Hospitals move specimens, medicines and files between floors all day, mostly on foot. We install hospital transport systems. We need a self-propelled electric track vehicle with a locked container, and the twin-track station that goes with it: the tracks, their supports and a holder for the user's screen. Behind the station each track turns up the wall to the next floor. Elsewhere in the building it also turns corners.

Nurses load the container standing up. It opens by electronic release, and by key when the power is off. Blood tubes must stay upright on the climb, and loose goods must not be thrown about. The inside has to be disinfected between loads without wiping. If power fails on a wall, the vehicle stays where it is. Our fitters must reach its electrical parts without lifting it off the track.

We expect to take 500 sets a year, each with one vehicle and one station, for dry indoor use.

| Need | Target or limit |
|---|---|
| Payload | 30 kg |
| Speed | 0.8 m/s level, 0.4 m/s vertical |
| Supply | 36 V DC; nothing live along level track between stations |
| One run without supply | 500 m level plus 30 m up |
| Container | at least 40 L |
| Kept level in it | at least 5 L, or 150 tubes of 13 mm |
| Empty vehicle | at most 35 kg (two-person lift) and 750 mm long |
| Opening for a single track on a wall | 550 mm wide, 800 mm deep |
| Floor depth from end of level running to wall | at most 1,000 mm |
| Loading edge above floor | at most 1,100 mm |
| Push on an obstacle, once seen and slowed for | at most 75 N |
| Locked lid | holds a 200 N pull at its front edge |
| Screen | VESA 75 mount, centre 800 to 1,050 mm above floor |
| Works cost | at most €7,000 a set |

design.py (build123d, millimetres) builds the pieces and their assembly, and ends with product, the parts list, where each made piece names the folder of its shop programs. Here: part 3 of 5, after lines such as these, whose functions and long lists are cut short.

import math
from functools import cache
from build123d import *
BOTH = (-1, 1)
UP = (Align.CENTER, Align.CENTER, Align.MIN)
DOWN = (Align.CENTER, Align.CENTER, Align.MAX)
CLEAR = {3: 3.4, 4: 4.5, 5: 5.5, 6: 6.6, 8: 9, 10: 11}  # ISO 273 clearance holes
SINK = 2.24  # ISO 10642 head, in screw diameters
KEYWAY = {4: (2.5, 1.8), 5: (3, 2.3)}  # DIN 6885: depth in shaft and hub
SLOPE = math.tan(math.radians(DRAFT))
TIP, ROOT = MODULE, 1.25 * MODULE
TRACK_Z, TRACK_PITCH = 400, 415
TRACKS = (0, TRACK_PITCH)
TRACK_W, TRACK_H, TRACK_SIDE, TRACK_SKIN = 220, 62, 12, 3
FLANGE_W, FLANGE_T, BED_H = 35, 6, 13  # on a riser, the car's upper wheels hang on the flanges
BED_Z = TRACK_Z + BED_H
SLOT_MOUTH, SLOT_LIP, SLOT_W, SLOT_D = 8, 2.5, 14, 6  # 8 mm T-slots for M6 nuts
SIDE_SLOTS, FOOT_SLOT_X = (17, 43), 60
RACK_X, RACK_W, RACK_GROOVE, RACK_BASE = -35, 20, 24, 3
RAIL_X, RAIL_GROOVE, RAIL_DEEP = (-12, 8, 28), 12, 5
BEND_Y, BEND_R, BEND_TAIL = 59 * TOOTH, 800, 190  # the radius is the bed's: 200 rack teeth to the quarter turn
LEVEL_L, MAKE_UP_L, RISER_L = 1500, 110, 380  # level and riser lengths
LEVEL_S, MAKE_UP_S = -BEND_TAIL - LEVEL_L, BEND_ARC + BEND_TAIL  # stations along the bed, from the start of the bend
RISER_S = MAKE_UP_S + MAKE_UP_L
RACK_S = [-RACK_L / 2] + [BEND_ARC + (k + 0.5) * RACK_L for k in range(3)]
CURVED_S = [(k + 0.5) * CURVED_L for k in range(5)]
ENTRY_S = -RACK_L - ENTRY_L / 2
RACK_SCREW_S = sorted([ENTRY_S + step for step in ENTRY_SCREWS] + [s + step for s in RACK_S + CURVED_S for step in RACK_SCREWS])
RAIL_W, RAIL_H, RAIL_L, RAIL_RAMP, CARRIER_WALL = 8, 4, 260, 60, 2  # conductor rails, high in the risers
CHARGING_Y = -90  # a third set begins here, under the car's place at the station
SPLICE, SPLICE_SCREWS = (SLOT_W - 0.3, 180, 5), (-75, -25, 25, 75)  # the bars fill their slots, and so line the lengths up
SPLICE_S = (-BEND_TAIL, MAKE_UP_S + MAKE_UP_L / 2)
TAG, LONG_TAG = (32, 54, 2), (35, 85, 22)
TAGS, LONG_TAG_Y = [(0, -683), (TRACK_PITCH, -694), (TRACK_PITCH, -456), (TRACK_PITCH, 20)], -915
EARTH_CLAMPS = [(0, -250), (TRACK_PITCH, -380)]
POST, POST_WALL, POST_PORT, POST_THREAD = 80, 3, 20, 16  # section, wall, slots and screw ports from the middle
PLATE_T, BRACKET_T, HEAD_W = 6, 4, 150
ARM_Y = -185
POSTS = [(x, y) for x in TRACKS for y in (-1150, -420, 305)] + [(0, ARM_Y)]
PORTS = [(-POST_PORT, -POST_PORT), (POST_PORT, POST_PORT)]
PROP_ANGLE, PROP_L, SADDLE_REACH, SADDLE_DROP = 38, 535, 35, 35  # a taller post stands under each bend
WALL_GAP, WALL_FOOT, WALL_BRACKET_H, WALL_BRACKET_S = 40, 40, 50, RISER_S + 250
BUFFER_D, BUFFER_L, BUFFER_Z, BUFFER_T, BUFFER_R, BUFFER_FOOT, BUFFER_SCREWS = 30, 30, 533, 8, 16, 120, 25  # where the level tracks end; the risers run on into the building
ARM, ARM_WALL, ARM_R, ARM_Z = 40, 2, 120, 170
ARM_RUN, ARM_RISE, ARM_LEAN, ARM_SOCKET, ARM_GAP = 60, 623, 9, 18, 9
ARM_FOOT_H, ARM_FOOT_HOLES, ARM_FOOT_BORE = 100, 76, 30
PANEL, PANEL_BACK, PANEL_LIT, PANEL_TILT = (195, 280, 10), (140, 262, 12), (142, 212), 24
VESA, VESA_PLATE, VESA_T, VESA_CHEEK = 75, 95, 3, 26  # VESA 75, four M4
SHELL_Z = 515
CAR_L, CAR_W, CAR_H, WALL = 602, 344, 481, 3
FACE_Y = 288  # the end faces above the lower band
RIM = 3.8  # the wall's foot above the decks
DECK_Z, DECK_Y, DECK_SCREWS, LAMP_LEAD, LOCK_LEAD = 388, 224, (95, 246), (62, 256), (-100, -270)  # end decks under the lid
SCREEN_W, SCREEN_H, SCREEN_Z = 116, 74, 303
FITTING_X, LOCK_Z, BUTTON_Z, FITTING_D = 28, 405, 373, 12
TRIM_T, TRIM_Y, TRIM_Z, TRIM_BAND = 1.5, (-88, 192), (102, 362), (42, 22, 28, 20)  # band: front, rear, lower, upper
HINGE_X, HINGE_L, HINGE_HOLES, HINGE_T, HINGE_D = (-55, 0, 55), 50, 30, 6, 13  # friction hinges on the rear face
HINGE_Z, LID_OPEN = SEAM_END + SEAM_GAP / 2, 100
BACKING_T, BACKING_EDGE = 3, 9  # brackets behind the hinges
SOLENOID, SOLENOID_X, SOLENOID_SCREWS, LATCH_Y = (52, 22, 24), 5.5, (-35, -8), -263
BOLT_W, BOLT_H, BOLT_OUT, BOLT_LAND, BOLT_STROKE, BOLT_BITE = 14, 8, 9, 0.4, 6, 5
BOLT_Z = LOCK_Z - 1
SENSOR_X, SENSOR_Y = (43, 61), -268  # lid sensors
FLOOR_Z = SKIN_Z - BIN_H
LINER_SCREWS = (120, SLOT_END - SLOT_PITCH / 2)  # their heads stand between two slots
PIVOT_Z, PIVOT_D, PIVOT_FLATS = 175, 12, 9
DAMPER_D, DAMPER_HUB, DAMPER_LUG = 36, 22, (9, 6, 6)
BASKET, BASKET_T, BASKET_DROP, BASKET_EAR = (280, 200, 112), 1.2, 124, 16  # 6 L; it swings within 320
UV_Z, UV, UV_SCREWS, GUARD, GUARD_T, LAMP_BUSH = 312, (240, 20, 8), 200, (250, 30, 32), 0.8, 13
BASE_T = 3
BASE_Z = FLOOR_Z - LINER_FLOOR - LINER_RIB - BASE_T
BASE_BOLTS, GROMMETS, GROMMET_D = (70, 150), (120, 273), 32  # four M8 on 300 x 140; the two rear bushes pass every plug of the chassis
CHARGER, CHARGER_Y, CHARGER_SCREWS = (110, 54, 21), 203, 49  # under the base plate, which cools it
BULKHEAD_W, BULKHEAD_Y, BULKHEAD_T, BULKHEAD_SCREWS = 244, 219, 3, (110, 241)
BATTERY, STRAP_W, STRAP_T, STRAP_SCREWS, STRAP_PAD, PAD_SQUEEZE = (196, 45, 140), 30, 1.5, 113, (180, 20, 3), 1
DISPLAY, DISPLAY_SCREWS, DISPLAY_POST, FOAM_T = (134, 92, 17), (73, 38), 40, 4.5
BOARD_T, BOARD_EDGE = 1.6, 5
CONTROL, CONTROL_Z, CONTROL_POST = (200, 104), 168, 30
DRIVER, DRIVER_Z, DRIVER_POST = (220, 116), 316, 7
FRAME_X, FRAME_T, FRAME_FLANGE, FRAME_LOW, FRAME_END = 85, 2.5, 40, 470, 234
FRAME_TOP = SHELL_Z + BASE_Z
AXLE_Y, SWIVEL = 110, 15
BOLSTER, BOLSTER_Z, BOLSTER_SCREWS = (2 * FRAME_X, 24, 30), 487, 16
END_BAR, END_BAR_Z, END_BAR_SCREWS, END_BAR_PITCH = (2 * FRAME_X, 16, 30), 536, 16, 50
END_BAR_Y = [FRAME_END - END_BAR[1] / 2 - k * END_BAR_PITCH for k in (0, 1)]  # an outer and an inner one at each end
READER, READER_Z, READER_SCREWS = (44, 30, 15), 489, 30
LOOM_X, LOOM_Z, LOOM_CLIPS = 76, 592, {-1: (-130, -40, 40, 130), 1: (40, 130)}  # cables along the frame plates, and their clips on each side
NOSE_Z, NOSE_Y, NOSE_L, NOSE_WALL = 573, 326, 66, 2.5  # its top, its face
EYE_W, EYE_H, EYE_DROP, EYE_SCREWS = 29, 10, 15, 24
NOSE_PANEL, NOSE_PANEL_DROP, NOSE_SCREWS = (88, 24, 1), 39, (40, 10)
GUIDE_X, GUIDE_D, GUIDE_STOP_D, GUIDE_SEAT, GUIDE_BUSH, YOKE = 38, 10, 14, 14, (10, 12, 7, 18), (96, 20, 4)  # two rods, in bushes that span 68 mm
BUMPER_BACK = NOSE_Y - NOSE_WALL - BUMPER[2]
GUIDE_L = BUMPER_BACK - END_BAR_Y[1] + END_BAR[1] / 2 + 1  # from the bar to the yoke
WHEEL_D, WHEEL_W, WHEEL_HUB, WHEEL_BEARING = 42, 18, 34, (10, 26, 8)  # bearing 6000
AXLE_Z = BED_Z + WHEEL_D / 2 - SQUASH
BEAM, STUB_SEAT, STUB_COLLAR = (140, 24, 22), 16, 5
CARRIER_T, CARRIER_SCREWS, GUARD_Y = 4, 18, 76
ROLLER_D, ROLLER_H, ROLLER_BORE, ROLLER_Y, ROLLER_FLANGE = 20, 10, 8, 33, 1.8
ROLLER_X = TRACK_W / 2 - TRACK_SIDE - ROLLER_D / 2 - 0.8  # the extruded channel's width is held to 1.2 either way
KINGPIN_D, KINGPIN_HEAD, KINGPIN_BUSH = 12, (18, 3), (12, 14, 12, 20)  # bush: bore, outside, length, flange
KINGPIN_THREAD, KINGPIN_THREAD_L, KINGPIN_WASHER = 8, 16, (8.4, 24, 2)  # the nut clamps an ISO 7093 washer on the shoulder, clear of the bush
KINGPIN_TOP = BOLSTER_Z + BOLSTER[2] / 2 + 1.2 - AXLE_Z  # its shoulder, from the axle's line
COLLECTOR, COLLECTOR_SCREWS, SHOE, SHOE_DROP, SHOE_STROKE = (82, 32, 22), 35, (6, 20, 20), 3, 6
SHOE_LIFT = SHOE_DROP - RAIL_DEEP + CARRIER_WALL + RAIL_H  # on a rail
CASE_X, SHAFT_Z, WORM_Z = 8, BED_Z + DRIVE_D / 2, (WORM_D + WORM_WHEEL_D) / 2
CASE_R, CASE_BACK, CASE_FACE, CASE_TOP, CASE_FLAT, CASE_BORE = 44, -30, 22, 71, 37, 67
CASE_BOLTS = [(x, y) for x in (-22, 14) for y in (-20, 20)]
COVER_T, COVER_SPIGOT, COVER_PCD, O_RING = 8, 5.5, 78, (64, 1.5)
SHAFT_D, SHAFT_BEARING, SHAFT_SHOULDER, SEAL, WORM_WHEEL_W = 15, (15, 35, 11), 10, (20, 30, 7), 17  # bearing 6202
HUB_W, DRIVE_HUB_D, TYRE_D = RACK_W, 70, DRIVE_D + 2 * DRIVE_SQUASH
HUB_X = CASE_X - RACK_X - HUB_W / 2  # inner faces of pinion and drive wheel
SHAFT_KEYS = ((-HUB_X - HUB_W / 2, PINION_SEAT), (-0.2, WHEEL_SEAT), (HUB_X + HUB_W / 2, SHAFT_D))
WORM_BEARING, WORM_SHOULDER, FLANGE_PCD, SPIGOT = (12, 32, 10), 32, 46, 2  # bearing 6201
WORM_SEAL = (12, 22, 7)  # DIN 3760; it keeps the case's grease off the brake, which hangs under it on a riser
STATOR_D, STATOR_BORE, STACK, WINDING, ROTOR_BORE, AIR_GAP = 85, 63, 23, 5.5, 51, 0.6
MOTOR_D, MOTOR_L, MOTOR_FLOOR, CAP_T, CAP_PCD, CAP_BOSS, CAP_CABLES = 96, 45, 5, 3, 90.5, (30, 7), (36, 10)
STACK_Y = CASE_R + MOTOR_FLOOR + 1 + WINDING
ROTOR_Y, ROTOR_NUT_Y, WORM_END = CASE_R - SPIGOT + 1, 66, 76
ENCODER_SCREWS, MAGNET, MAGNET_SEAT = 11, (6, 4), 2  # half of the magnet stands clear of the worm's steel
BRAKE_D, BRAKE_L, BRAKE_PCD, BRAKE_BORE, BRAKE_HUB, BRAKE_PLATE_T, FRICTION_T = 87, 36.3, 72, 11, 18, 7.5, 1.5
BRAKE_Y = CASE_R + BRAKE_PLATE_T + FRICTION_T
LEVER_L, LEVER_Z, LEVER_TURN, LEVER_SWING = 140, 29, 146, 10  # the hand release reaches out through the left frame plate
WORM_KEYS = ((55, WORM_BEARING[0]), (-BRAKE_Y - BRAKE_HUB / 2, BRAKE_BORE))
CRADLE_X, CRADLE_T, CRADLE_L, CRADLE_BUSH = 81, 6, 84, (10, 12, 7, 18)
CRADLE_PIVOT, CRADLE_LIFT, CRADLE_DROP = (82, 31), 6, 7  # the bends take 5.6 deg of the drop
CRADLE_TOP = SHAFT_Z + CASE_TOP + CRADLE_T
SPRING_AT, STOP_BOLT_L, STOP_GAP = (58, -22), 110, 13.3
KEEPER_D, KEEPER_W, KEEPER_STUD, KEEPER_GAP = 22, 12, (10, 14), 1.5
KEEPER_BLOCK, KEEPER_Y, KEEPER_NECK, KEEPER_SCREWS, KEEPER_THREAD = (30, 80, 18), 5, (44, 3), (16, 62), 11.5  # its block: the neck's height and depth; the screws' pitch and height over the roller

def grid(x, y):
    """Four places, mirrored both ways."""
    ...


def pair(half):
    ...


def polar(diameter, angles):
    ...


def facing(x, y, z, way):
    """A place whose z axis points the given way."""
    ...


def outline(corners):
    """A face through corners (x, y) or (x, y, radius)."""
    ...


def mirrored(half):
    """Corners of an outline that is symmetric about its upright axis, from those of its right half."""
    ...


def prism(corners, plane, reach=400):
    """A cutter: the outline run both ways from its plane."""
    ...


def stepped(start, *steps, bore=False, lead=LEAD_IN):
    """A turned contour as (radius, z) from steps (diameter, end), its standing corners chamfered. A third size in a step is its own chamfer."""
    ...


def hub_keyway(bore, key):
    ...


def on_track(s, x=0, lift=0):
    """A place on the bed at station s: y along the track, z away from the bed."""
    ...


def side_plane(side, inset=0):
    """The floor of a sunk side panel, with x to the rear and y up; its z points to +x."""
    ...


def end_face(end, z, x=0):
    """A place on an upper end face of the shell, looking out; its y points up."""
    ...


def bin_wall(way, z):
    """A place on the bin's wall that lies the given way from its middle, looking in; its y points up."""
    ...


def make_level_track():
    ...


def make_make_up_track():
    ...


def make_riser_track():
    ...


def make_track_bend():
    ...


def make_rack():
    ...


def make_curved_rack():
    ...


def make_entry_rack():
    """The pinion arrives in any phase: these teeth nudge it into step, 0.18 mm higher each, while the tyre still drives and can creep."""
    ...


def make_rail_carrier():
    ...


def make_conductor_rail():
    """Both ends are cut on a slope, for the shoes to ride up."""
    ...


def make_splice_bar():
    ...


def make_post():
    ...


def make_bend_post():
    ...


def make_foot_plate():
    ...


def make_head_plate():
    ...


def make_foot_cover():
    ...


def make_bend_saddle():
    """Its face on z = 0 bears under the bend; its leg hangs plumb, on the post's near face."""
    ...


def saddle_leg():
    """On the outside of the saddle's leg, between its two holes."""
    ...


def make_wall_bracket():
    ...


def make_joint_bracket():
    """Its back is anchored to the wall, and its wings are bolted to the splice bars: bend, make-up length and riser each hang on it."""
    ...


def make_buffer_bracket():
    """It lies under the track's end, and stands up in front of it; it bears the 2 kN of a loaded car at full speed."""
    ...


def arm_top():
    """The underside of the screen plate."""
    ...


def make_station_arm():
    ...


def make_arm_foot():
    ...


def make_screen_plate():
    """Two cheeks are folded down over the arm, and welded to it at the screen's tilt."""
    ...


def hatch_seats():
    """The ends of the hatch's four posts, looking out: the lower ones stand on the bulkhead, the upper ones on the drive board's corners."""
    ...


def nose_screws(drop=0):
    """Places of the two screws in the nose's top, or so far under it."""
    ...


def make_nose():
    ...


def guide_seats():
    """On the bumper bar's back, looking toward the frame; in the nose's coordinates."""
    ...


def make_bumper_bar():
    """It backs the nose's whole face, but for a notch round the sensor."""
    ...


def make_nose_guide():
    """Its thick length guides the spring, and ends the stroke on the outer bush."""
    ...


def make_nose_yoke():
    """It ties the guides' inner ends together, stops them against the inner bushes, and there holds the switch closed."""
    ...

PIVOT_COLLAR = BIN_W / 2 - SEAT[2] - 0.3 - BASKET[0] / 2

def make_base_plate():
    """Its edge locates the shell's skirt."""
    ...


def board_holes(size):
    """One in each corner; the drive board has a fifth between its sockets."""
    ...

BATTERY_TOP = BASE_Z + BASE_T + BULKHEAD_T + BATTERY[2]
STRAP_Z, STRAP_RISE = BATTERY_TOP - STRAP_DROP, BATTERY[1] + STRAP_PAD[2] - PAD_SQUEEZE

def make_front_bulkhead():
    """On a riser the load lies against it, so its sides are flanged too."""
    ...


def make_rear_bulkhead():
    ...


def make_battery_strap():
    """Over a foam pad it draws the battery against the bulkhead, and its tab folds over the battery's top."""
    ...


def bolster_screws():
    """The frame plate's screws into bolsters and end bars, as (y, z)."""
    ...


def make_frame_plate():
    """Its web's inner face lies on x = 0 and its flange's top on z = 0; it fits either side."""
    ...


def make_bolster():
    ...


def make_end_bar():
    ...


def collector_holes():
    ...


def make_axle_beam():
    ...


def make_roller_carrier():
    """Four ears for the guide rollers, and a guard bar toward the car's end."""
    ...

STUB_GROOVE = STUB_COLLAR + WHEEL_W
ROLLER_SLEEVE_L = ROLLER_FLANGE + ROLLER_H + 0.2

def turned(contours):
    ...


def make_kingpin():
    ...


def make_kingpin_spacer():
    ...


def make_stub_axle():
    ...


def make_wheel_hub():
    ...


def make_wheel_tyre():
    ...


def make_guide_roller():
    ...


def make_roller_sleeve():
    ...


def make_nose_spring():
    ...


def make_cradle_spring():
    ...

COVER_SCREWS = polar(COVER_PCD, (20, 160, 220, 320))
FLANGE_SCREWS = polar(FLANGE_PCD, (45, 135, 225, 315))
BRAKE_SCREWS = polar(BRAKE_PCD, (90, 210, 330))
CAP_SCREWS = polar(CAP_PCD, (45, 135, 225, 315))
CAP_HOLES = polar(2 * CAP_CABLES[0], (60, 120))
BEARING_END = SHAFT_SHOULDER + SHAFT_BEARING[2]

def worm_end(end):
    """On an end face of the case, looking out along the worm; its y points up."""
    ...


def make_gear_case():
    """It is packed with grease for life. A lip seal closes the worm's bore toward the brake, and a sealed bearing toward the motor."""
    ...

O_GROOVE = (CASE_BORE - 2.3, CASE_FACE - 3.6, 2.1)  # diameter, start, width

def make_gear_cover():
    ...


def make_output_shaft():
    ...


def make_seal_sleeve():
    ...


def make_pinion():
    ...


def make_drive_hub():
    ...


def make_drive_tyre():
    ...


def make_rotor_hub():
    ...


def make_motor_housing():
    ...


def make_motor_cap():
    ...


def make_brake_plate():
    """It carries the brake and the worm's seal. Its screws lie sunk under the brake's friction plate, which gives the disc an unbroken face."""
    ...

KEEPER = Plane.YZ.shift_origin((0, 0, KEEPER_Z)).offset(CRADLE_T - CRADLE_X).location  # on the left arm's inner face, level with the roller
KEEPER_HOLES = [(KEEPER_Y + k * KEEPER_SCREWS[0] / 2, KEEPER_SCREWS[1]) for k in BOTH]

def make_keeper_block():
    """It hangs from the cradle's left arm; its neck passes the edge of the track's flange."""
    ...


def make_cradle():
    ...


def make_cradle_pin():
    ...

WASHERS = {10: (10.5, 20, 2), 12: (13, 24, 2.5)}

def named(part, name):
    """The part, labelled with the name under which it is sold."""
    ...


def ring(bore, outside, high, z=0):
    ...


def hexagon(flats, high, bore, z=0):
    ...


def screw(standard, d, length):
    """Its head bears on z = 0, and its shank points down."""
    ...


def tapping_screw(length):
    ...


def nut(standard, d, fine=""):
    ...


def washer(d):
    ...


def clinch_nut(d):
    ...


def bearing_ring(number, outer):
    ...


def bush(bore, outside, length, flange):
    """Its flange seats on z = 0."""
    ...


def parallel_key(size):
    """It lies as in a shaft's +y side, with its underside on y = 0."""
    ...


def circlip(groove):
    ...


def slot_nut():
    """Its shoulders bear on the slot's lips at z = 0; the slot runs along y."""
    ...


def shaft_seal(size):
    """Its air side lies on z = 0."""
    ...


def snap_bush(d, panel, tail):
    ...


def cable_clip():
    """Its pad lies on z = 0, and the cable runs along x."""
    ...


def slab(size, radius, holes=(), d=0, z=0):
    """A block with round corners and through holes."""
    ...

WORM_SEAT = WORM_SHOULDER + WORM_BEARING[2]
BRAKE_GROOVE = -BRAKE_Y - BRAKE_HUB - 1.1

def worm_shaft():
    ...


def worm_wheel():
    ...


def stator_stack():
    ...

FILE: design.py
def stator_windings():
    """The coils' ends, with the Hall sensors' board on the upper one."""
    with BuildPart() as coils:
        add([ring(STATOR_BORE + 2.6, STATOR_D - 4.4, WINDING, z) for z in (-WINDING, STACK)])
        with Locations((0, 0, -WINDING), (0, 0, STACK + WINDING)), PolarLocations((STATOR_D + STATOR_BORE) / 4, 18):
            Box(14, 1, 1.5 * WINDING, mode=Mode.SUBTRACT)
        add(ring(STATOR_BORE + 2.6, STATOR_D - 8, 1.2, STACK + WINDING))
    return coils.part


def motor_rotor():
    outside = STATOR_BORE - 2 * AIR_GAP
    with BuildPart() as rotor:
        add(ring(ROTOR_BORE, outside, STACK + 4, -2))
        with Locations((0, 0, -2)), PolarLocations(outside / 2, 20):
            Box(6, 0.5, STACK + 4, align=UP, mode=Mode.SUBTRACT)  # between the magnets
    return rotor.part


BRAKE_DISC, BRAKE_ARMATURE, BRAKE_SLEEVE, BRAKE_HUB_D = 6, 5, 8, 24
LEVER_PIVOT = Pos(Z=LEVER_Z) * Rot(Z=LEVER_TURN)


def brake_body():
    low = BRAKE_DISC + BRAKE_ARMATURE + 0.2
    with BuildPart() as body:
        add(turned((stepped(low, (BRAKE_D, BRAKE_L), lead=0.8), stepped(low, (BRAKE_HUB_D + 1, BRAKE_L - 1.6), (52, BRAKE_L), lead=0))))
        with Locations(*BRAKE_SCREWS):
            Cylinder(BRAKE_SLEEVE / 2, low + 1, align=UP)
            Cylinder(4.3 / 2, BRAKE_L, align=UP, mode=Mode.SUBTRACT)
        with Locations(*[LEVER_PIVOT * facing(0, side * BRAKE_D / 2, 0, (0, side, 0)) for side in BOTH]):
            Hole(5.1 / 2, 6)
    return body.part


def brake_lever():
    """A stirrup on two pins, and a handle along x. Pulled, it draws the armature off the disc; let go, it springs back."""
    inside = BRAKE_D / 2 + 2
    with BuildPart() as lever:
        add(ring(2 * inside, 2 * inside + 5, 10, -5))
        split(bisect_by=Plane.YZ.offset(-5))
        with Locations(*[facing(0, side * (inside + 1), 0, (0, side, 0)) for side in BOTH]):
            Cylinder(5 / 2, 8, align=DOWN)
        with Locations(facing(LEVER_L, 0, 0, (1, 0, 0))):
            Cylinder(6 / 2, LEVER_L - inside - 1, align=DOWN)
            Sphere(12 / 2)
    return lever.part


def friction_plate():
    with BuildPart() as plate:
        add(ring(26, BRAKE_D - 1, FRICTION_T, -FRICTION_T))
        with Locations(*BRAKE_SCREWS):
            Hole(CLEAR[4] / 2)
    return plate.part


def brake_armature():
    with BuildPart() as plate:
        add(ring(BRAKE_HUB_D + 1, BRAKE_D - 1, BRAKE_ARMATURE, BRAKE_DISC))
        with Locations(*BRAKE_SCREWS):
            Cylinder(BRAKE_SLEEVE / 2 + 0.2, BRAKE_L, mode=Mode.SUBTRACT)
    return plate.part


def brake_disc():
    with BuildPart() as disc:
        add(turned((stepped(0, (BRAKE_PCD - BRAKE_SLEEVE - 2, BRAKE_DISC), (BRAKE_HUB_D, BRAKE_HUB), lead=0), stepped(0, (BRAKE_BORE, BRAKE_HUB), lead=0))))
        extrude(hub_keyway(BRAKE_BORE, 4), BRAKE_HUB, mode=Mode.SUBTRACT)
    return disc.part


def encoder():
    with BuildPart() as module:
        add(slab((2 * ENCODER_SCREWS + 6, 14, BOARD_T), 3, pair(ENCODER_SCREWS), 3.2))
        Box(5, 5, BOARD_T + 1, align=UP)
    return module.part


KEEPER_RACE = 15


def keeper_stud():
    """Its shoulder seats on z = 0."""
    with BuildPart() as stud:
        add(turned((stepped(-KEEPER_W - 1, (KEEPER_RACE, 0, 0), (KEEPER_STUD[0], KEEPER_STUD[1])), None)))
        add(hexagon(5, 4, 0, -KEEPER_W - 1), mode=Mode.SUBTRACT)
    return stud.part


def keeper_roller():
    return turned((stepped(-KEEPER_W - 0.6, (KEEPER_D, -0.6)), stepped(-KEEPER_W - 0.6, (KEEPER_RACE + 0.1, -0.6), lead=0)))


def charger():
    """Its plate lies on z = 0."""
    with BuildPart() as module:
        add(slab((*CHARGER[:2], 2), 3, pair(CHARGER_SCREWS), CLEAR[4]))
        add(slab((2 * CHARGER_SCREWS - 12, *CHARGER[1:]), 3))
    return module.part


SHOE_TOP = BED_Z - SHOE_DROP + SHOE[2] - AXLE_Z


def collector_holder():
    with BuildPart() as holder:
        Box(*COLLECTOR)
        with Locations(*[(x - RAIL_X[1], 0, SHOE_TOP + SHOE_STROKE) for x in RAIL_X]):
            Box(SHOE[0], SHOE[1], COLLECTOR[2], align=DOWN, mode=Mode.SUBTRACT)
        with Locations(Plane.XZ), Locations(*pair(COLLECTOR_SCREWS)):
            Hole(CLEAR[5] / 2)
    return holder.part


def collector_shoe():
    """A rail lifts it by 4 mm; in a bend it slides, dead, on its groove's floor."""
    wide, long, high = SHOE
    with BuildPart() as shoe:
        extrude(Plane.YZ * outline(mirrored([(long / 2, 0), (long / 2, 3 - high), (long / 2 - 5, -high)])), wide / 2, both=True)
    return shoe.part


EYE_BACK = 12 + 2


def distance_sensor():
    with BuildPart() as sensor:
        add(slab((2 * EYE_SCREWS + 8, 12, 2), 3, pair(EYE_SCREWS), 3.2, -EYE_BACK))
        add(slab((EYE_W + 3, EYE_H + 2, EYE_BACK - NOSE_WALL - 0.5), 2, z=-EYE_BACK))
        with BuildSketch(Plane.XY.offset(-0.3)):
            SlotOverall(EYE_W - 0.4, EYE_H - 0.4)
        extrude(amount=-NOSE_WALL - 1)
    return sensor.part


SWITCH_L, PLUNGER_OUT, PLUNGER_PRESSED, PLUNGER_TRAVEL = 32, 4, 3, 5  # it closes when pressed in by 1.5

def bumper_switch():
    """From its plunger's tip, as the yoke holds it."""
    mouth, back = -PLUNGER_OUT, -PLUNGER_OUT - SWITCH_L
    return turned((stepped(back, (12, mouth)), [(0, back), (0, mouth - 16), (2.55, mouth - 16), (2.55, mouth)]))


def switch_plunger():
    return turned((stepped(-PLUNGER_OUT - 13, (5, 0), lead=1), None))


DAMPER_T = PIVOT_COLLAR - 1


def damper_case():
    """Its lug stands in the throat of the pivot's seat, and lifts out with the basket."""
    wide, high, long = DAMPER_LUG
    with BuildPart() as case:
        add(ring(DAMPER_HUB + 0.1, DAMPER_D, DAMPER_T))
        with Locations((0, DAMPER_HUB / 2 + 0.1, DAMPER_T)):
            Box(wide, high, long, align=(Align.CENTER, Align.MIN, Align.MIN))
    return case.part


def battery():
    with BuildPart() as pack:
        Box(*BATTERY)
        fillet(pack.edges(), 4)
    return pack.part


def display_body():
    with BuildPart() as body:
        add(slab((2 * DISPLAY_SCREWS[0] + 10, DISPLAY[1], 2), 3, grid(*DISPLAY_SCREWS), CLEAR[3]))
        add(slab(DISPLAY, 3))
    return body.part


def panel_body():
    """The station's screen: a thin slab on a smaller back, its glass sunk flush, with room round its edge."""
    back = PANEL_BACK[2]
    with BuildPart() as body:
        add(slab(PANEL_BACK, 8))
        add(slab(PANEL, 8, z=back))
        chamfer(body.edges().group_by(Axis.Z)[-1], 1)
        add(slab((PANEL_LIT[0] + 2.4, PANEL_LIT[1] + 2.4, 1), 1.5, z=back + PANEL[2] - 1), mode=Mode.SUBTRACT)
        with Locations(*[facing(x, y, 0, (0, 0, -1)) for x, y in grid(VESA / 2, VESA / 2)]):
            Hole(4 / 2, 8)
    return body.part


def panel_socket():
    with BuildPart() as socket:
        add(turned((stepped(-8, (12, 14)), [(0, -8), (0, 6), (4.2, 6), (4.2, 14)])))
        add(hexagon(16, 4, 10))
    return socket.part


def long_tag():
    """It lies on the flange, and wraps down over its edge."""
    wide, long, drop = LONG_TAG
    with BuildPart() as tag:
        extrude(Plane.XZ * outline([(wide, 0), (wide, 3, 1), (-3, 3, 2), (-3, -drop), (0, -drop), (0, 0)]), long / 2, both=True)
    return tag.part


def rubber_buffer():
    return turned((stepped(-20, (8, 0), (BUFFER_D, BUFFER_L, 0)), None))


FITTING_HEAD, BUTTON_TRAVEL, LOCK_L, CAM = (14, 1.5), 1.5, 16, (22, 10, 2)
CAM_SEAT = LOCK_L + 0.2
LOCK_WALL = RIM - 2 * SLOPE * (LOCK_Z - DECK_Z - 8)


def fitting(length, bore, floor):
    """The threaded barrel of the lock or the button, with its head on z = 0."""
    wide, high = FITTING_HEAD
    inside = [(bore / 2, -length), (bore / 2, high)] if floor is None else [(0, -length), (0, floor), (bore / 2, floor), (bore / 2, high)]
    return turned(([(FITTING_D / 2, -length), (FITTING_D / 2, 0), (wide / 2, 0), (wide / 2, high - 0.8), (wide / 2 - 0.8, high)], inside))


def lock_plug():
    with BuildPart() as plug:
        add(turned((stepped(-CAM_SEAT, (8, FITTING_HEAD[1]), lead=0), None)))
        Box(1.5, 5, 20, mode=Mode.SUBTRACT)  # keyway
        with Locations(facing(0, 0, -CAM_SEAT - CAM[2], (0, 0, -1))):
            Box(5, 5, CAM[2], align=DOWN)
            Hole(3 / 2, 7.5)
    return plug.part


def lock_cam():
    """It stands upright; a quarter turn of the key lays it on the bolt's bevel and pushes the bolt back, with or without power."""
    long, wide, thick = CAM
    with BuildPart() as cam:
        with BuildSketch(Plane.XY.offset(-CAM_SEAT)):
            with Locations((wide / 4 - long / 2, 0)):
                SlotOverall(long + wide / 2, wide)
            Rectangle(5.05, 5.05, mode=Mode.SUBTRACT)
        extrude(amount=-thick)
    return cam.part


def solenoid_body():
    """From the middle of the bolt's mouth; its foot reaches back over the bulkhead's flange."""
    long, wide, high = SOLENOID
    floor, reach = DECK_Z + WALL - BOLT_Z, -DECK_SCREWS[1] - LATCH_Y
    with BuildPart() as body:
        with Locations((-long / 2, 0, floor)):
            Box(long, wide, high, align=UP)
            Box(long, reach + 6, 2, align=(Align.CENTER, Align.MIN, Align.MIN))
        with Locations(*[(x - SOLENOID_X, reach, floor + 2) for x in SOLENOID_SCREWS]):
            Hole(CLEAR[4] / 2, 2)
        Box(2 * (long - 10), BOLT_W + 0.1, BOLT_H + 0.1, mode=Mode.SUBTRACT)
    return body.part


def lock_bolt():
    """On its bevel the striker pushes it back as the lid shuts, and so does the key's cam."""
    half = BOLT_H / 2
    with BuildPart() as bolt:
        extrude(Plane.XZ * outline([(-30, -half), (BOLT_OUT, -half), (BOLT_OUT, BOLT_LAND - half), (BOLT_OUT + BOLT_LAND - BOLT_H, half), (-30, half)]), BOLT_W / 2, both=True)
    return bolt.part


def lamp_holder():
    long, high, thick = UV
    with BuildPart() as holder:
        add(slab(UV, 2, pair(UV_SCREWS / 2), 4))
        with Locations(*pair(long / 2 - 7)):
            Box(10, high - 2, thick + 19, align=UP)
    return holder.part


def lamp_tube():
    with BuildPart() as tube:
        with BuildSketch(Plane.YZ):
            with Locations((0, UV[2] + 10)):
                Circle(16 / 2)
        extrude(amount=UV[0] / 2 - 12, both=True)
    return tube.part


def hinge_leaf(side):
    """Drawn open flat, the pin along y: side -1 is the fixed leaf, with the lug that stops the other."""
    inner, split = HINGE_D / 2 + 0.3, 6
    low, high = (-HINGE_L / 2, split) if side < 0 else (split + 0.2, HINGE_L / 2)
    swung = lambda reach: tuple(Vector(reach, HINGE_T - HINGE_D / 2).rotate(Axis.Z, LID_OPEN) + Vector(0, HINGE_D / 2))[:2]
    with BuildPart() as leaf:
        with BuildSketch():
            add(outline([(side * inner, -HINGE_L / 2), (side * HINGE_L / 2, -HINGE_L / 2, 3), (side * HINGE_L / 2, HINGE_L / 2, 3), (side * inner, HINGE_L / 2)]))
            add(outline([(0, low), (side * (inner + 1), low), (side * (inner + 1), high), (0, high)]))
        extrude(amount=HINGE_T)
        with Locations(facing(0, low, HINGE_D / 2, (0, 1, 0))):
            Cylinder(HINGE_D / 2, high - low, align=UP)
        if side < 0:
            add(prism([swung(2), swung(15), (-18, HINGE_T - 1), (-3, HINGE_T - 1)], Plane.XZ, 4))
        with Locations(facing(0, split, HINGE_D / 2, (0, 1, 0))):
            Cylinder(3 + 0.02 * (side > 0), 16, align=UP, mode=Mode.ADD if side < 0 else Mode.SUBTRACT)  # friction pin
        with Locations((side * HINGE_HOLES / 2, 0, HINGE_T)), GridLocations(0, HINGE_HOLES, 1, 2):
            CounterSinkHole(5.3 / 2, 5 * SINK / 2, counter_sink_angle=90)
    return leaf.part


# ---------------------------------------------------------------- places

HERE, OVER, ABOUT = Location(), Rot(X=180), Rot(Z=180)
FRONT_REAR = (HERE, ABOUT)


def spots(places, points, z=0):
    """Points (x, y) at height z on each of the places."""
    return [place * Pos(x, y, z) for place in places for x, y in points]


def moved(places, shift):
    return [place * shift for place in places]


def tracks(*stations, x=0, lift=0):
    return [on_track(s, track + x, lift) for s in stations for track in TRACKS]


def under_track(*stations):
    """On the underside, looking away from it."""
    return moved(tracks(*stations, lift=-BED_H), OVER)


def in_slots(places):
    """Slot nuts under places on a profile's face."""
    return moved(places, Pos(Z=-SLOT_LIP))


# Station
SADDLES = tracks(BEND_R * math.radians(PROP_ANGLE), lift=-BED_H)
SADDLE_LEGS = moved(SADDLES, saddle_leg())
LEVEL_FEET = [Pos(x, y) for x, y in POSTS]
BEND_FEET = [Pos(leg.position.X, leg.position.Y + BRACKET_T + POST / 2) for leg in SADDLE_LEGS]
FEET = LEVEL_FEET + BEND_FEET
SLOTS, POST_SLOTS = pair(FOOT_SLOT_X), pair(POST_PORT)
ON_POSTS = spots([Pos(x, y, TRACK_Z) * OVER for x, y in sorted(POSTS, key=lambda post: post[1])], SLOTS)
ON_BRACKETS = spots(moved(SADDLES, OVER) + under_track(WALL_BRACKET_S, LEVEL_S + BUFFER_SCREWS), SLOTS)
ARM_FACE = Plane((-POST / 2, ARM_Y, ARM_Z), x_dir=(0, -1, 0), z_dir=(-1, 0, 0)).location
UNDER_SADDLES, UNDER_ARM = spots(SADDLE_LEGS, POST_SLOTS, -BRACKET_T), spots([ARM_FACE], grid(POST_PORT, ARM_FOOT_HOLES / 2))
ARM_ROOT = Pos(-POST / 2 - PLATE_T, ARM_Y, ARM_Z)
SOCKET = ARM_ROOT * facing(-ARM_SOCKET, 0, -ARM / 2, (0, 0, -1))
PANEL_SEAT = ARM_ROOT * arm_top() * Pos(Z=VESA_T)
EARTHS = [Plane((x - TRACK_W / 2, y, TRACK_Z + SIDE_SLOTS[0]), x_dir=(0, 0, 1), z_dir=(-1, 0, 0)).location for x, y in EARTH_CLAMPS]
SPLICES = spots(tracks(*SPLICE_S, lift=-BED_H), SLOTS)
IN_SPLICES = [spots(SPLICES[k:k + 4], [(0, y) for y in SPLICE_SCREWS]) for k in (0, 4)]  # on the level, and in the risers
RAILS = spots(tracks(RISER_S + RISER_L - RAIL_L) + [on_track(CHARGING_Y - BEND_Y)], [(x, 0) for x in RAIL_X], -RAIL_DEEP)
BUFFERS = moved(tracks(LEVEL_S, lift=-BED_H), facing(0, -BUFFER_R, BUFFER_Z - TRACK_Z, (0, 1, 0)))

# Frame, noses, axles and drive
SIDES = [turn * Pos(FRAME_X, 0, FRAME_TOP) for turn in FRONT_REAR]
NOSES = [turn * Pos(0, -NOSE_Y, NOSE_Z) * Rot(X=90) for turn in FRONT_REAR]
BARS = [turn * Pos(0, -y, END_BAR_Z) for turn in FRONT_REAR for y in END_BAR_Y]
GUIDE_BUSHES = [bar * facing(x, way * END_BAR[1] / 2, 0, (0, way, 0)) for bar, way in zip(BARS, 2 * BOTH) for x, _ in pair(GUIDE_X)]
EYES = moved(NOSES, Pos(Y=-EYE_DROP))
GUIDES = [nose * seat for nose in NOSES for seat in guide_seats()]
YOKES = [turn * Pos(0, GUIDE_L - BUMPER_BACK, END_BAR_Z) * Rot(X=-90) for turn in FRONT_REAR]  # on their outer faces, looking in
AXLES = [turn * Pos(0, AXLE_Y, AXLE_Z) for turn in FRONT_REAR[::-1]]
STUBS = [axle * Plane((side * BEAM[0] / 2, 0, 0), x_dir=(0, 0, -1), z_dir=(side, 0, 0)).location for axle in AXLES for side in BOTH]
WHEELS = moved(STUBS, Pos(Z=STUB_COLLAR))
WHEEL_BEARINGS = [wheel * Pos(Z=z) for wheel in WHEELS for z in (0, WHEEL_W - WHEEL_BEARING[2])]
SLEEVES = spots(AXLES, grid(ROLLER_X, ROLLER_Y), BEAM[2] / 2 - ROLLER_SLEEVE_L)
HOLDER = AXLES[1] * Pos(RAIL_X[1], BEAM[1] / 2 + COLLECTOR[1] / 2, 0)
PIVOTS = [facing(side * FRAME_X, CRADLE_PIVOT[0], SHAFT_Z + CRADLE_PIVOT[1], (-side, 0, 0)) for side in BOTH]
SPRINGS = [Pos(side * SPRING_AT[0], SPRING_AT[1]) for side in BOTH]
CASE = Pos(CASE_X, 0, SHAFT_Z)
SHAFT = CASE * Plane.YZ.location
SHAFT_ENDS = (SHAFT * Rot(Y=180), SHAFT)
MOTOR, BRAKE = CASE * worm_end(1), CASE * worm_end(-1) * Pos(Z=BRAKE_Y - CASE_R)
LEVER, KEEPER_SEAT = BRAKE * LEVER_PIVOT, KEEPER * Pos(Z=KEEPER_NECK[1])
WORM = MOTOR * Pos(Z=-CASE_R)
WORM_ENDS = (WORM * Rot(Y=180), WORM)
CAP = MOTOR * Pos(Z=MOTOR_L)
CLIPS = [Plane((side * FRAME_X, y, LOOM_Z), x_dir=(0, 1, 0), z_dir=(-side, 0, 0)).location for side in BOTH for y in LOOM_CLIPS[side]]
READER_SEAT = Plane((-FRAME_X - FRAME_T, 0, READER_Z), x_dir=(0, -1, 0), z_dir=(-1, 0, 0)).location

# Container
CAR = Pos(Z=SHELL_Z)
BASE, BIN = CAR * Pos(Z=BASE_Z), CAR * Pos(Z=FLOOR_Z)
CHARGER_SEAT = BASE * Pos(Y=CHARGER_Y) * OVER
BULKHEADS = [turn * BASE * Pos(0, BULKHEAD_Y, BASE_T) for turn in FRONT_REAR[::-1]]
DECK_HOLES = grid(*DECK_SCREWS) + [(x, -DECK_SCREWS[1]) for x in SOLENOID_SCREWS]
SEATS = [BIN * bin_wall((side, 0), PIVOT_Z) for side in BOTH]
SWING = BIN * Pos(Z=PIVOT_Z)
BASKET_EARS = [SWING * Plane((side * BASKET[0] / 2, 0, 0), x_dir=(0, side, 0), z_dir=(side, 0, 0)).location for side in BOTH]
DAMPERS = moved(BASKET_EARS, Pos(Z=(PIVOT_COLLAR - DAMPER_T) / 2))
LAMP = BIN * bin_wall((0, 1), UV_Z)
HINGES = [CAR * end_face(1, HINGE_Z, x) for x in HINGE_X]
HATCH_SEATS = [CAR * seat for seat in hatch_seats()]
LOCK, BUTTON = (CAR * end_face(-1, z, FITTING_X) for z in (LOCK_Z, BUTTON_Z))
BOLT = CAR * Pos(SOLENOID_X, LATCH_Y, BOLT_Z)
LID_SENSORS = spots([CAR], [(x, SENSOR_Y) for x in SENSOR_X], DECK_Z)


def in_bay(end, z, off=0):
    """A place at height z in the shell, so far off a bulkhead's web, looking out; its y points up."""
    return Plane((0, end * (BULKHEAD_Y + BULKHEAD_T + off), SHELL_Z + z), x_dir=(-end, 0, 0), z_dir=(0, end, 0)).location


SCREEN, CONTROLLER, AMPLIFIER = in_bay(-1, SCREEN_Z, DISPLAY_POST), in_bay(-1, CONTROL_Z, CONTROL_POST), in_bay(1, DRIVER_Z, DRIVER_POST)
SCREEN_POSTS, CONTROL_POSTS = spots([in_bay(-1, SCREEN_Z)], grid(*DISPLAY_SCREWS)), spots([in_bay(-1, CONTROL_Z)], board_holes(CONTROL))
STRAP = in_bay(1, STRAP_Z)
GLASS_T = FACE_Y - SCREEN_Z * SLOPE - BULKHEAD_Y - BULKHEAD_T - DISPLAY_POST - DISPLAY[2] - 0.4
PIPE_L, PIPE_GRIP = 34, 0.1  # light pipes


# ---------------------------------------------------------------- lists for the product

FITTED = {}


def each(name, piece, places):
    """The piece at each of its places; how many there are, and what it is sold as, is kept by name."""
    FITTED[name] = (len(places), piece.label)
    return [place * piece for place in places]


def copies(*names, share=0, of=1):
    """The names of all copies of these pieces, or of one of several equal shares of them."""
    return [f"{name}-{k + 1}" for name in names for k in range(FITTED[name][0]) if k * of // FITTED[name][0] == share]


def joined(first, second, how):
    """Joins between two lists of copies, the longer one shared out evenly."""
    first, second = (copies(side) if isinstance(side, str) else side for side in (first, second))
    count = max(len(first), len(second))
    return [[first[k * len(first) // count], second[k * len(second) // count], how] for k in range(count)]


def put(names, way=None, travel=30, **how):
    """A step of the assembly. The way that it comes from is a vector, or a place's z axis."""
    step = {"put": [copy for name in ([names] if isinstance(names, str) else names) for copy in (copies(name) if name in FITTED else [name])], **how}
    if way is not None:
        step |= {"from": [round(v, 6) for v in (way.z_axis.direction if isinstance(way, Location) else way)], "travel": travel}
    return step


def group(name, *steps):
    return {"group": name, "steps": list(steps)}


def route(d, finish, *corners):
    """A cable from corner to corner, bent at 3.2 diameters. A corner is a point on the car, or (body, point)."""
    corners = [corner if isinstance(tuple(corner)[0], str) else ("car", corner) for corner in corners]
    points = [Vector(point) for _, point in corners]
    ways = [(b - a).normalized() for a, b in zip(points, points[1:])]
    through = [(corners[0][0], points[0], ways[0])]
    for corner, point, before, after in zip(corners[1:], points[1:], ways, ways[1:]):
        back = 3.2 * d * math.tan(math.radians(before.get_angle(after)) / 2)
        through += [(corner[0], point - before * back, before), (corner[0], point + after * back, after)] if back > 0.01 else [(corner[0], point, after)]
    through.append((corners[-1][0], points[-1], ways[-1]))
    return {"d": d, "finish": finish, "through": [[body, [round(v, 2) for v in point], [round(v, 4) for v in way]] for body, point, way in through]}


def from_socket(board, spot, plug, reach):
    """The first two corners of a cable: on its plug, and so far straight out from the board."""
    return [(board * Pos(*spot, BOARD_T + z)).position for z in (plug, reach)]


def through_base(side, angle, *heights):
    """Corners over and under a cable bush; its cables stand round its middle, each at its own angle."""
    (dx, dy), = polar(GROMMET_D / 2, [angle])
    return [(side * (GROMMETS[0] + dx), GROMMETS[1] + dy, z) for z in heights]


def made(material, finish, **more):
    return {"material": material, "finish": finish, **more}


def unit(name, material, finish, grams, *threads, **more):
    return {"bought": name, "material": material, "finish": finish, "grams": grams, **({"threads": threads} if threads else {}), **more}


def thread(male, d, pitch, start, end):
    return {"male": male, "d": d, "pitch": pitch, "from": start, "to": end}


def along_z(male, d, pitch, start, end, x=0, y=0):
    return thread(male, d, pitch, (x, y, start), (x, y, end))


if __name__ == "__main__":
    in_bolsters, in_end_bars = ([facing(side * (FRAME_X + FRAME_T), y, z, (side, 0, 0)) for side in BOTH for y, z in holes] for holes in bolster_screws())
    flange_holes = [(x - FRAME_X, end * y) for x, y in (BASE_BOLTS, SPRING_AT) for end in BOTH]
    outsides = [CAR * side_plane(-1).location * Pos(Z=-TRIM_T), CAR * side_plane(1).location]
    in_shaft = lambda place, z, d, key: place * Pos(0, d / 2 - KEYWAY[key][0], z)

    assembly = Compound(children=[
        *each("Post", make_post(), moved(LEVEL_FEET, Pos(Z=PLATE_T))),  # Post
        *each("Bend post", make_bend_post(), moved(BEND_FEET, Pos(Z=PLATE_T))),  # Bend post
        *each("Foot plate", make_foot_plate(), FEET),  # Foot plate
        *each("Foot screw", screw("ISO10642", 6, 20), moved(spots(FEET, PORTS), OVER)),  # Foot screw
        *each("Foot cover", make_foot_cover(), FEET),  # Foot cover
        *each("Head plate", make_head_plate(), moved(LEVEL_FEET, Pos(Z=TRACK_Z - PLATE_T))),  # Head plate
        *each("Head screw", screw("ISO10642", 6, 20), spots(LEVEL_FEET, PORTS, TRACK_Z)),  # Head screw
        *each("Bend saddle", make_bend_saddle(), SADDLES),  # Bend saddle
        *each("Post nut", slot_nut(), in_slots(UNDER_SADDLES + UNDER_ARM)),  # Post nut
        *each("Post screw", screw("ISO4762", 6, 12), moved(UNDER_SADDLES, Pos(Z=BRACKET_T))),  # Post screw
        *each("Arm screw", screw("ISO4762", 6, 14), moved(UNDER_ARM, Pos(Z=PLATE_T))),  # Arm screw
        *each("Level track", make_level_track(), tracks(LEVEL_S)),  # Level track
        *each("Track bend", make_track_bend(), tracks(-BEND_TAIL)),  # Track bend
        *each("Make-up track", make_make_up_track(), tracks(MAKE_UP_S)),  # Make-up track
        *each("Riser track", make_riser_track(), tracks(RISER_S)),  # Riser track
        *each("Splice bar", make_splice_bar(), moved(SPLICES, Pos(Z=SLOT_LIP + SPLICE[2]))),  # Splice bar
        *each("Splice screw", screw("ISO4026", 6, 8), moved(IN_SPLICES[0], Pos(Z=SLOT_LIP + SLOT_D - 8) * OVER)),  # Splice screw
        *each("Joint bracket", make_joint_bracket(), tracks(SPLICE_S[1], lift=-BED_H)),  # Joint bracket
        *each("Joint screw", screw("ISO4762", 6, 12), moved(IN_SPLICES[1], Pos(Z=-BRACKET_T) * OVER)),  # Joint screw
        *each("Track nut", slot_nut(), in_slots(ON_POSTS)),  # Track nut
        *each("Track screw", screw("ISO4762", 6, 14), moved(ON_POSTS, Pos(Z=PLATE_T))),  # Track screw
        *each("Wall bracket", make_wall_bracket(), tracks(WALL_BRACKET_S, lift=-BED_H)),  # Wall bracket
        *each("Buffer bracket", make_buffer_bracket(), tracks(LEVEL_S, lift=-BED_H)),  # Buffer bracket
        *each("Bracket nut", slot_nut(), in_slots(ON_BRACKETS)),  # Bracket nut
        *each("Bracket screw", screw("ISO4762", 6, 12), moved(ON_BRACKETS[:-4], Pos(Z=BRACKET_T))),  # Bracket screw
        *each("Buffer screw", screw("ISO4762", 6, 16), moved(ON_BRACKETS[-4:], Pos(Z=BUFFER_T))),  # Buffer screw
        *each("Buffer", rubber_buffer(), BUFFERS),  # Buffer
        *each("Buffer nut", nut("ISO7040", 8), moved(BUFFERS, Pos(Z=-BUFFER_T) * OVER)),  # Buffer nut
        *each("Entry rack", make_entry_rack(), tracks(ENTRY_S, x=RACK_X)),  # Entry rack
        *each("Rack", make_rack(), tracks(*RACK_S, x=RACK_X)),  # Rack
        *each("Curved rack", make_curved_rack(), tracks(*CURVED_S, x=RACK_X)),  # Curved rack
        *each("Rack screw", screw("ISO10642", 3, 10), tracks(*RACK_SCREW_S, x=RACK_X, lift=-ROOT)),  # Rack screw
        *each("Rail carrier", make_rail_carrier(), RAILS),  # Rail carrier
        *each("Conductor rail", make_conductor_rail(), moved(RAILS, Pos(Z=CARRIER_WALL))),  # Conductor rail
        *each("Track tag", slab(TAG, 2), [Pos(x - (TRACK_W - FLANGE_W) / 2, y, TRACK_Z + TRACK_H) for x, y in TAGS]),  # Track tag
        *each("Station tag", long_tag(), [Pos(TRACK_PITCH - TRACK_W / 2, LONG_TAG_Y, TRACK_Z + TRACK_H)]),  # Station tag
        *each("Earth clamp", slab((16, 24, PLATE_T), 3, [(0, 0)], CLEAR[6]), EARTHS),  # Earth clamp
        *each("Earth nut", slot_nut(), in_slots(EARTHS)),  # Earth nut
        *each("Earth screw", screw("ISO4762", 6, 14), moved(EARTHS, Pos(Z=PLATE_T))),  # Earth screw
        *each("Arm foot", make_arm_foot(), [ARM_FACE]),  # Arm foot
        *each("Station arm", make_station_arm(), [ARM_ROOT]),  # Station arm
        *each("Screen plate", make_screen_plate(), [ARM_ROOT * arm_top()]),  # Screen plate
        *each("Panel socket", panel_socket(), [SOCKET]),  # Panel socket
        *each("Socket nut", hexagon(14, 3, 12), [SOCKET * Pos(Z=-ARM_WALL) * OVER]),  # Socket nut
        *each("Station panel", panel_body(), [PANEL_SEAT]),  # Station panel
        *each("Panel glass", slab((*PANEL_LIT, 1), 0.5), [PANEL_SEAT * Pos(Z=PANEL_BACK[2] + PANEL[2] - 1)]),  # Panel glass
        *each("Panel screw", screw("ISO4762", 4, 10), moved(spots([PANEL_SEAT], grid(VESA / 2, VESA / 2), -VESA_T), OVER)),  # Panel screw

        *each("Frame plate", make_frame_plate(), SIDES),  # Frame plate
        *each("Frame nut", clinch_nut(8), moved(spots(SIDES, flange_holes, -FRAME_T), OVER)),  # Frame nut
        *each("Bolster", make_bolster(), [Pos(0, end * AXLE_Y, BOLSTER_Z) for end in BOTH]),  # Bolster
        *each("Bolster screw", screw("ISO4762", 6, 16), in_bolsters),  # Bolster screw
        *each("End bar", make_end_bar(), BARS),  # End bar
        *each("End bar screw", screw("ISO4762", 5, 12), in_end_bars),  # End bar screw
        *each("Tag reader", slab(READER, 3, pair(READER_SCREWS / 2), CLEAR[4]), [READER_SEAT]),  # Tag reader
        *each("Reader nut", clinch_nut(4), moved(spots([READER_SEAT], pair(READER_SCREWS / 2), -FRAME_T), OVER)),  # Reader nut
        *each("Cable clip", cable_clip(), CLIPS),  # Cable clip
        *each("Reader screw", screw("ISO4762", 4, 20), spots([READER_SEAT], pair(READER_SCREWS / 2), READER[2])),  # Reader screw
        *each("Guide bush", bush(*GUIDE_BUSH), GUIDE_BUSHES),  # Guide bush
        *each("Nose", make_nose(), NOSES),  # Nose
        *each("Bumper bar", make_bumper_bar(), NOSES),  # Bumper bar
        *each("Nose screw", screw("ISO7380", 3, 10), [nose * place for nose in NOSES for place in nose_screws((NOSE_L - NOSE_SCREWS[1] - 3) * 2 * SLOPE)]),  # Nose screw
        *each("Nose guide", make_nose_guide(), GUIDES),  # Nose guide
        *each("Nose spring", make_nose_spring(), GUIDES),  # Nose spring
        *each("Nose yoke", make_nose_yoke(), YOKES),  # Nose yoke
        *each("Yoke nut", nut("ISO7040", 6), spots(YOKES, pair(GUIDE_X), YOKE[2])),  # Yoke nut
        *each("Distance sensor", distance_sensor(), EYES),  # Distance sensor
        *each("Sensor screw", tapping_screw(9.5), moved(spots(EYES, pair(EYE_SCREWS), -EYE_BACK), OVER)),  # Sensor screw
        *each("Bumper switch", bumper_switch(), YOKES),  # Bumper switch
        *each("Switch plunger", switch_plunger(), YOKES),  # Switch plunger
        *each("Switch nut", nut("ISO4035", 12, "x1"), moved(YOKES, Pos(Z=-1 - END_BAR[1]) * OVER)),  # Switch nut

        *each("Axle beam", make_axle_beam(), AXLES),  # Axle beam
        *each("Kingpin", make_kingpin(), AXLES),  # Kingpin
        *each("Roller carrier", make_roller_carrier(), moved(AXLES, Pos(Z=BEAM[2] / 2))),  # Roller carrier
        *each("Carrier screw", screw("ISO4762", 5, 16), spots(AXLES, pair(CARRIER_SCREWS), BEAM[2] / 2 + CARRIER_T)),  # Carrier screw
        *each("Kingpin spacer", make_kingpin_spacer(), moved(AXLES, Pos(Z=BEAM[2] / 2 + CARRIER_T))),  # Kingpin spacer
        *each("Kingpin bush", bush(*KINGPIN_BUSH), [facing(0, end * AXLE_Y, BOLSTER_Z + up * BOLSTER[2] / 2, (0, 0, up)) for up in BOTH for end in BOTH]),  # Kingpin bush
        *each("Kingpin washer", ring(*KINGPIN_WASHER), moved(AXLES, Pos(Z=KINGPIN_TOP))),  # Kingpin washer
        *each("Kingpin nut", nut("ISO7040", KINGPIN_THREAD), moved(AXLES, Pos(Z=KINGPIN_TOP + KINGPIN_WASHER[2]))),  # Kingpin nut
        *each("Stub axle", make_stub_axle(), STUBS),  # Stub axle
        *each("Wheel hub", make_wheel_hub(), WHEELS),  # Wheel hub
        *each("Wheel tyre", make_wheel_tyre(), WHEELS),  # Wheel tyre
        *each("Wheel inner ring", bearing_ring(6000, False), WHEEL_BEARINGS),  # Wheel inner ring
        *each("Wheel outer ring", bearing_ring(6000, True), WHEEL_BEARINGS),  # Wheel outer ring
        *each("Wheel circlip", circlip(9.6), moved(STUBS, Pos(Z=STUB_GROOVE + 0.05))),  # Wheel circlip
        *each("Roller sleeve", make_roller_sleeve(), SLEEVES),  # Roller sleeve
        *each("Guide roller", make_guide_roller(), moved(SLEEVES, Pos(Z=ROLLER_FLANGE))),  # Guide roller

        *each("Roller screw", screw("ISO7380", 4, 16), moved(SLEEVES, OVER)),  # Roller screw
        *each("Collector", collector_holder(), [HOLDER]),  # Collector
        *each("Collector shoe", collector_shoe(), spots([HOLDER], [(x - RAIL_X[1], 0) for x in RAIL_X], SHOE_TOP + SHOE_LIFT)),  # Collector shoe
        *each("Collector screw", screw("ISO4762", 5, 40), [AXLES[1] * hole * Pos(Z=COLLECTOR[1]) for hole in collector_holes()]),  # Collector screw

        *each("Cradle", make_cradle(), [Pos(Z=SHAFT_Z)]),  # Cradle
        *each("Cradle bush", bush(*CRADLE_BUSH), moved(PIVOTS, Pos(Z=FRAME_X - CRADLE_X) * OVER)),  # Cradle bush
        *each("Keeper block", make_keeper_block(), [KEEPER]),  # Keeper block
        *each("Keeper screw", screw("ISO7380", 5, 16), moved(spots([KEEPER], KEEPER_HOLES, -CRADLE_T), OVER)),  # Keeper screw
        *each("Keeper stud", keeper_stud(), [KEEPER_SEAT]),  # Keeper stud
        *each("Keeper roller", keeper_roller(), [KEEPER_SEAT]),  # Keeper roller
        *each("Cradle pin", make_cradle_pin(), PIVOTS),  # Cradle pin
        *each("Pivot screw", screw("ISO4762", 6, 12), moved(PIVOTS, Pos(Z=-FRAME_T) * OVER)),  # Pivot screw
        *each("Cradle spring", make_cradle_spring(), moved(SPRINGS, Pos(Z=CRADLE_TOP))),  # Cradle spring
        *each("Stop bolt", screw("ISO4017", 8, STOP_BOLT_L), moved(SPRINGS, Pos(Z=FRAME_TOP))),  # Stop bolt
        *each("Stop nut", nut("ISO7040", 8), moved(SPRINGS, Pos(Z=CRADLE_TOP - CRADLE_T - STOP_GAP) * OVER)),  # Stop nut
        *each("Gear case", make_gear_case(), [CASE]),  # Gear case
        *each("Case screw", screw("ISO4762", 6, 16), spots([CASE], CASE_BOLTS, CASE_TOP + CRADLE_T)),  # Case screw
        *each("Gear cover", make_gear_cover(), [SHAFT]),  # Gear cover
        *each("Cover seal", named(Torus(sum(O_RING) / 2, O_RING[1] / 2), "ORING 64x1.5"), [SHAFT * Pos(Z=O_GROOVE[1] + O_GROOVE[2] / 2)]),  # Cover seal
        *each("Cover screw", screw("ISO4762", 4, 12), spots([SHAFT], COVER_SCREWS, CASE_FACE + COVER_T - 4.4)),  # Cover screw
        *each("Shaft seal", shaft_seal(SEAL), moved(SHAFT_ENDS, Pos(Z=-CASE_BACK) * OVER)),  # Shaft seal
        *each("Shaft outer ring", bearing_ring(6202, True), moved(SHAFT_ENDS, Pos(Z=SHAFT_SHOULDER))),  # Shaft outer ring
        *each("Shaft inner ring", bearing_ring(6202, False), moved(SHAFT_ENDS, Pos(Z=SHAFT_SHOULDER))),  # Shaft inner ring
        *each("Output shaft", make_output_shaft(), [SHAFT]),  # Output shaft
        *each("Shaft key", parallel_key(5), [in_shaft(SHAFT, z, d, 5) for z, d in SHAFT_KEYS]),  # Shaft key
        *each("Worm wheel", worm_wheel(), [SHAFT]),  # Worm wheel
        *each("Wheel shim", ring(SHAFT_D + 0.05, 21, SHAFT_SHOULDER - WORM_WHEEL_W / 2), [SHAFT * Pos(Z=WORM_WHEEL_W / 2)]),  # Wheel shim
        *each("Seal sleeve", make_seal_sleeve(), moved(SHAFT_ENDS, Pos(Z=BEARING_END))),  # Seal sleeve
        *each("Pinion", make_pinion(), [SHAFT_ENDS[0] * Pos(Z=HUB_X)]),  # Pinion
        *each("Drive hub", make_drive_hub(), [SHAFT * Pos(Z=HUB_X)]),  # Drive hub
        *each("Drive tyre", make_drive_tyre(), [SHAFT * Pos(Z=HUB_X) * Rot(Z=-90)]),  # Drive tyre
        *each("Shaft washer", washer(12), moved(SHAFT_ENDS, Pos(Z=HUB_X + HUB_W))),  # Shaft washer
        *each("Shaft nut", nut("ISO4035", 12), moved(SHAFT_ENDS, Pos(Z=HUB_X + HUB_W + WASHERS[12][2]))),  # Shaft nut
        *each("Worm shaft", worm_shaft(), [WORM]),  # Worm shaft
        *each("Worm outer ring", bearing_ring(6201, True), moved(WORM_ENDS, Pos(Z=WORM_SHOULDER))),  # Worm outer ring
        *each("Worm inner ring", bearing_ring(6201, False), moved(WORM_ENDS, Pos(Z=WORM_SHOULDER))),  # Worm inner ring
        *each("Worm key", parallel_key(4), [in_shaft(WORM, z, d, 4) for z, d in WORM_KEYS]),  # Worm key
        *each("Rotor shim", ring(WORM_BEARING[0] + 0.05, 18, 1), [WORM * Pos(Z=WORM_SEAT)]),  # Rotor shim
        *each("Rotor hub", make_rotor_hub(), [WORM]),  # Rotor hub
        *each("Motor rotor", motor_rotor(), [WORM * Pos(Z=STACK_Y)]),  # Motor rotor
        *each("Rotor washer", washer(10), [WORM * Pos(Z=ROTOR_NUT_Y)]),  # Rotor washer
        *each("Rotor nut", nut("ISO4035", 10), [WORM * Pos(Z=ROTOR_NUT_Y + WASHERS[10][2])]),  # Rotor nut
        *each("Encoder magnet", turned((stepped(0, MAGNET, lead=0.15), None)), [WORM * Pos(Z=WORM_END - MAGNET_SEAT)]),  # Encoder magnet
        *each("Motor housing", make_motor_housing(), [MOTOR]),  # Motor housing
        *each("Housing screw", screw("ISO10642", 5, 12), spots([MOTOR], FLANGE_SCREWS, MOTOR_FLOOR)),  # Housing screw
        *each("Motor stator", stator_stack(), [WORM * Pos(Z=STACK_Y)]),  # Motor stator
        *each("Motor windings", stator_windings(), [WORM * Pos(Z=STACK_Y)]),  # Motor windings
        *each("Motor cap", make_motor_cap(), [CAP]),  # Motor cap
        *each("Cap bush", snap_bush(CAP_CABLES[1], CAP_T + 1, 2), spots([CAP], CAP_HOLES, -1)),  # Cap bush
        *each("Cap screw", screw("ISO4762", 3, 10), spots([CAP], CAP_SCREWS, CAP_T)),  # Cap screw
        *each("Encoder", encoder(), [CAP * Pos(Z=-CAP_BOSS[1]) * OVER]),  # Encoder
        *each("Encoder screw", screw("ISO7380", 3, 8), moved(spots([CAP], pair(ENCODER_SCREWS), -CAP_BOSS[1] - BOARD_T), OVER)),  # Encoder screw
        *each("Brake plate", make_brake_plate(), [CASE * worm_end(-1)]),  # Brake plate
        *each("Worm seal", shaft_seal(WORM_SEAL), [CASE * worm_end(-1) * Pos(Z=BRAKE_PLATE_T) * OVER]),  # Worm seal
        *each("Brake plate screw", screw("ISO7380", 5, 12), spots([BRAKE], FLANGE_SCREWS, -FRICTION_T - 3.5)),  # Brake plate screw
        *each("Friction plate", friction_plate(), [BRAKE]),  # Friction plate
        *each("Brake disc", brake_disc(), [BRAKE]),  # Brake disc
        *each("Brake circlip", circlip(10.5), [WORM * Pos(Z=BRAKE_GROOVE + 0.05)]),  # Brake circlip
        *each("Brake armature", brake_armature(), [BRAKE]),  # Brake armature
        *each("Brake body", brake_body(), [BRAKE]),  # Brake body
        *each("Brake lever", brake_lever(), [LEVER]),  # Brake lever
        *each("Brake screw", screw("ISO4762", 4, 45), spots([BRAKE], BRAKE_SCREWS, BRAKE_L)),  # Brake screw

        *each("Base plate", make_base_plate(), [BASE]),  # Base plate
        *each("Base bolt", screw("ISO7380", 8, 12), spots([BASE], grid(*BASE_BOLTS), BASE_T)),  # Base bolt
        *each("Base nut", clinch_nut(5), moved(spots([BASE], grid(*LINER_SCREWS)), OVER)),  # Base nut
        *each("Cable bush", snap_bush(GROMMET_D, BASE_T, 3), spots([BASE * Pos(Y=GROMMETS[1])], pair(GROMMETS[0]))),  # Cable bush
        *each("Charger", charger(), [CHARGER_SEAT]),  # Charger
        *each("Charger nut", clinch_nut(4), moved(spots([CHARGER_SEAT], pair(CHARGER_SCREWS), -BASE_T), OVER)),  # Charger nut
        *each("Charger screw", screw("ISO7380", 4, 8), spots([CHARGER_SEAT], pair(CHARGER_SCREWS), 2)),  # Charger screw
        *each("Front bulkhead", make_front_bulkhead(), BULKHEADS[:1]),  # Front bulkhead
        *each("Rear bulkhead", make_rear_bulkhead(), BULKHEADS[1:]),  # Rear bulkhead
        *each("Bulkhead nut", clinch_nut(5), spots(BULKHEADS, [(x, BULKHEAD_SCREWS[1] - BULKHEAD_Y) for x, _ in pair(BULKHEAD_SCREWS[0])], BULKHEAD_T)),  # Bulkhead nut
        *each("Lamp bush", snap_bush(LAMP_BUSH, BULKHEAD_T, 1.4), [CAR * Pos(*LAMP_LEAD, DECK_Z) * OVER, CAR * Pos(*LAMP_LEAD, DECK_Z + WALL)]),  # Lamp bush
        *each("Bulkhead screw", screw("ISO4762", 5, 8), moved(spots([BASE], grid(*BULKHEAD_SCREWS)), OVER)),  # Bulkhead screw
        *each("Deck nut", clinch_nut(4), moved(spots([CAR], sorted(DECK_HOLES, key=lambda hole: hole[1]), DECK_Z - BULKHEAD_T), OVER)),  # Deck nut
        *each("Deck screw", screw("ISO7380", 4, 12), [CAR * Pos(x, end * DECK_SCREWS[1], DECK_Z + WALL + BACKING_T * (end > 0)) for end in BOTH for x, _ in pair(DECK_SCREWS[0])]),  # Deck screw
        *each("Battery", battery(), [in_bay(1, BATTERY_TOP - BATTERY[2] / 2, BATTERY[1] / 2) * Rot(X=90)]),  # Battery
        *each("Battery strap", make_battery_strap(), [STRAP]),  # Battery strap
        *each("Strap pad", slab(STRAP_PAD, 1), [STRAP * Pos(Z=STRAP_RISE - STRAP_PAD[2])]),  # Strap pad
        *each("Strap nut", clinch_nut(4), moved(spots([STRAP], pair(STRAP_SCREWS), -BULKHEAD_T), OVER)),  # Strap nut
        *each("Strap screw", screw("ISO4762", 4, 6), spots([STRAP], pair(STRAP_SCREWS), STRAP_T)),  # Strap screw
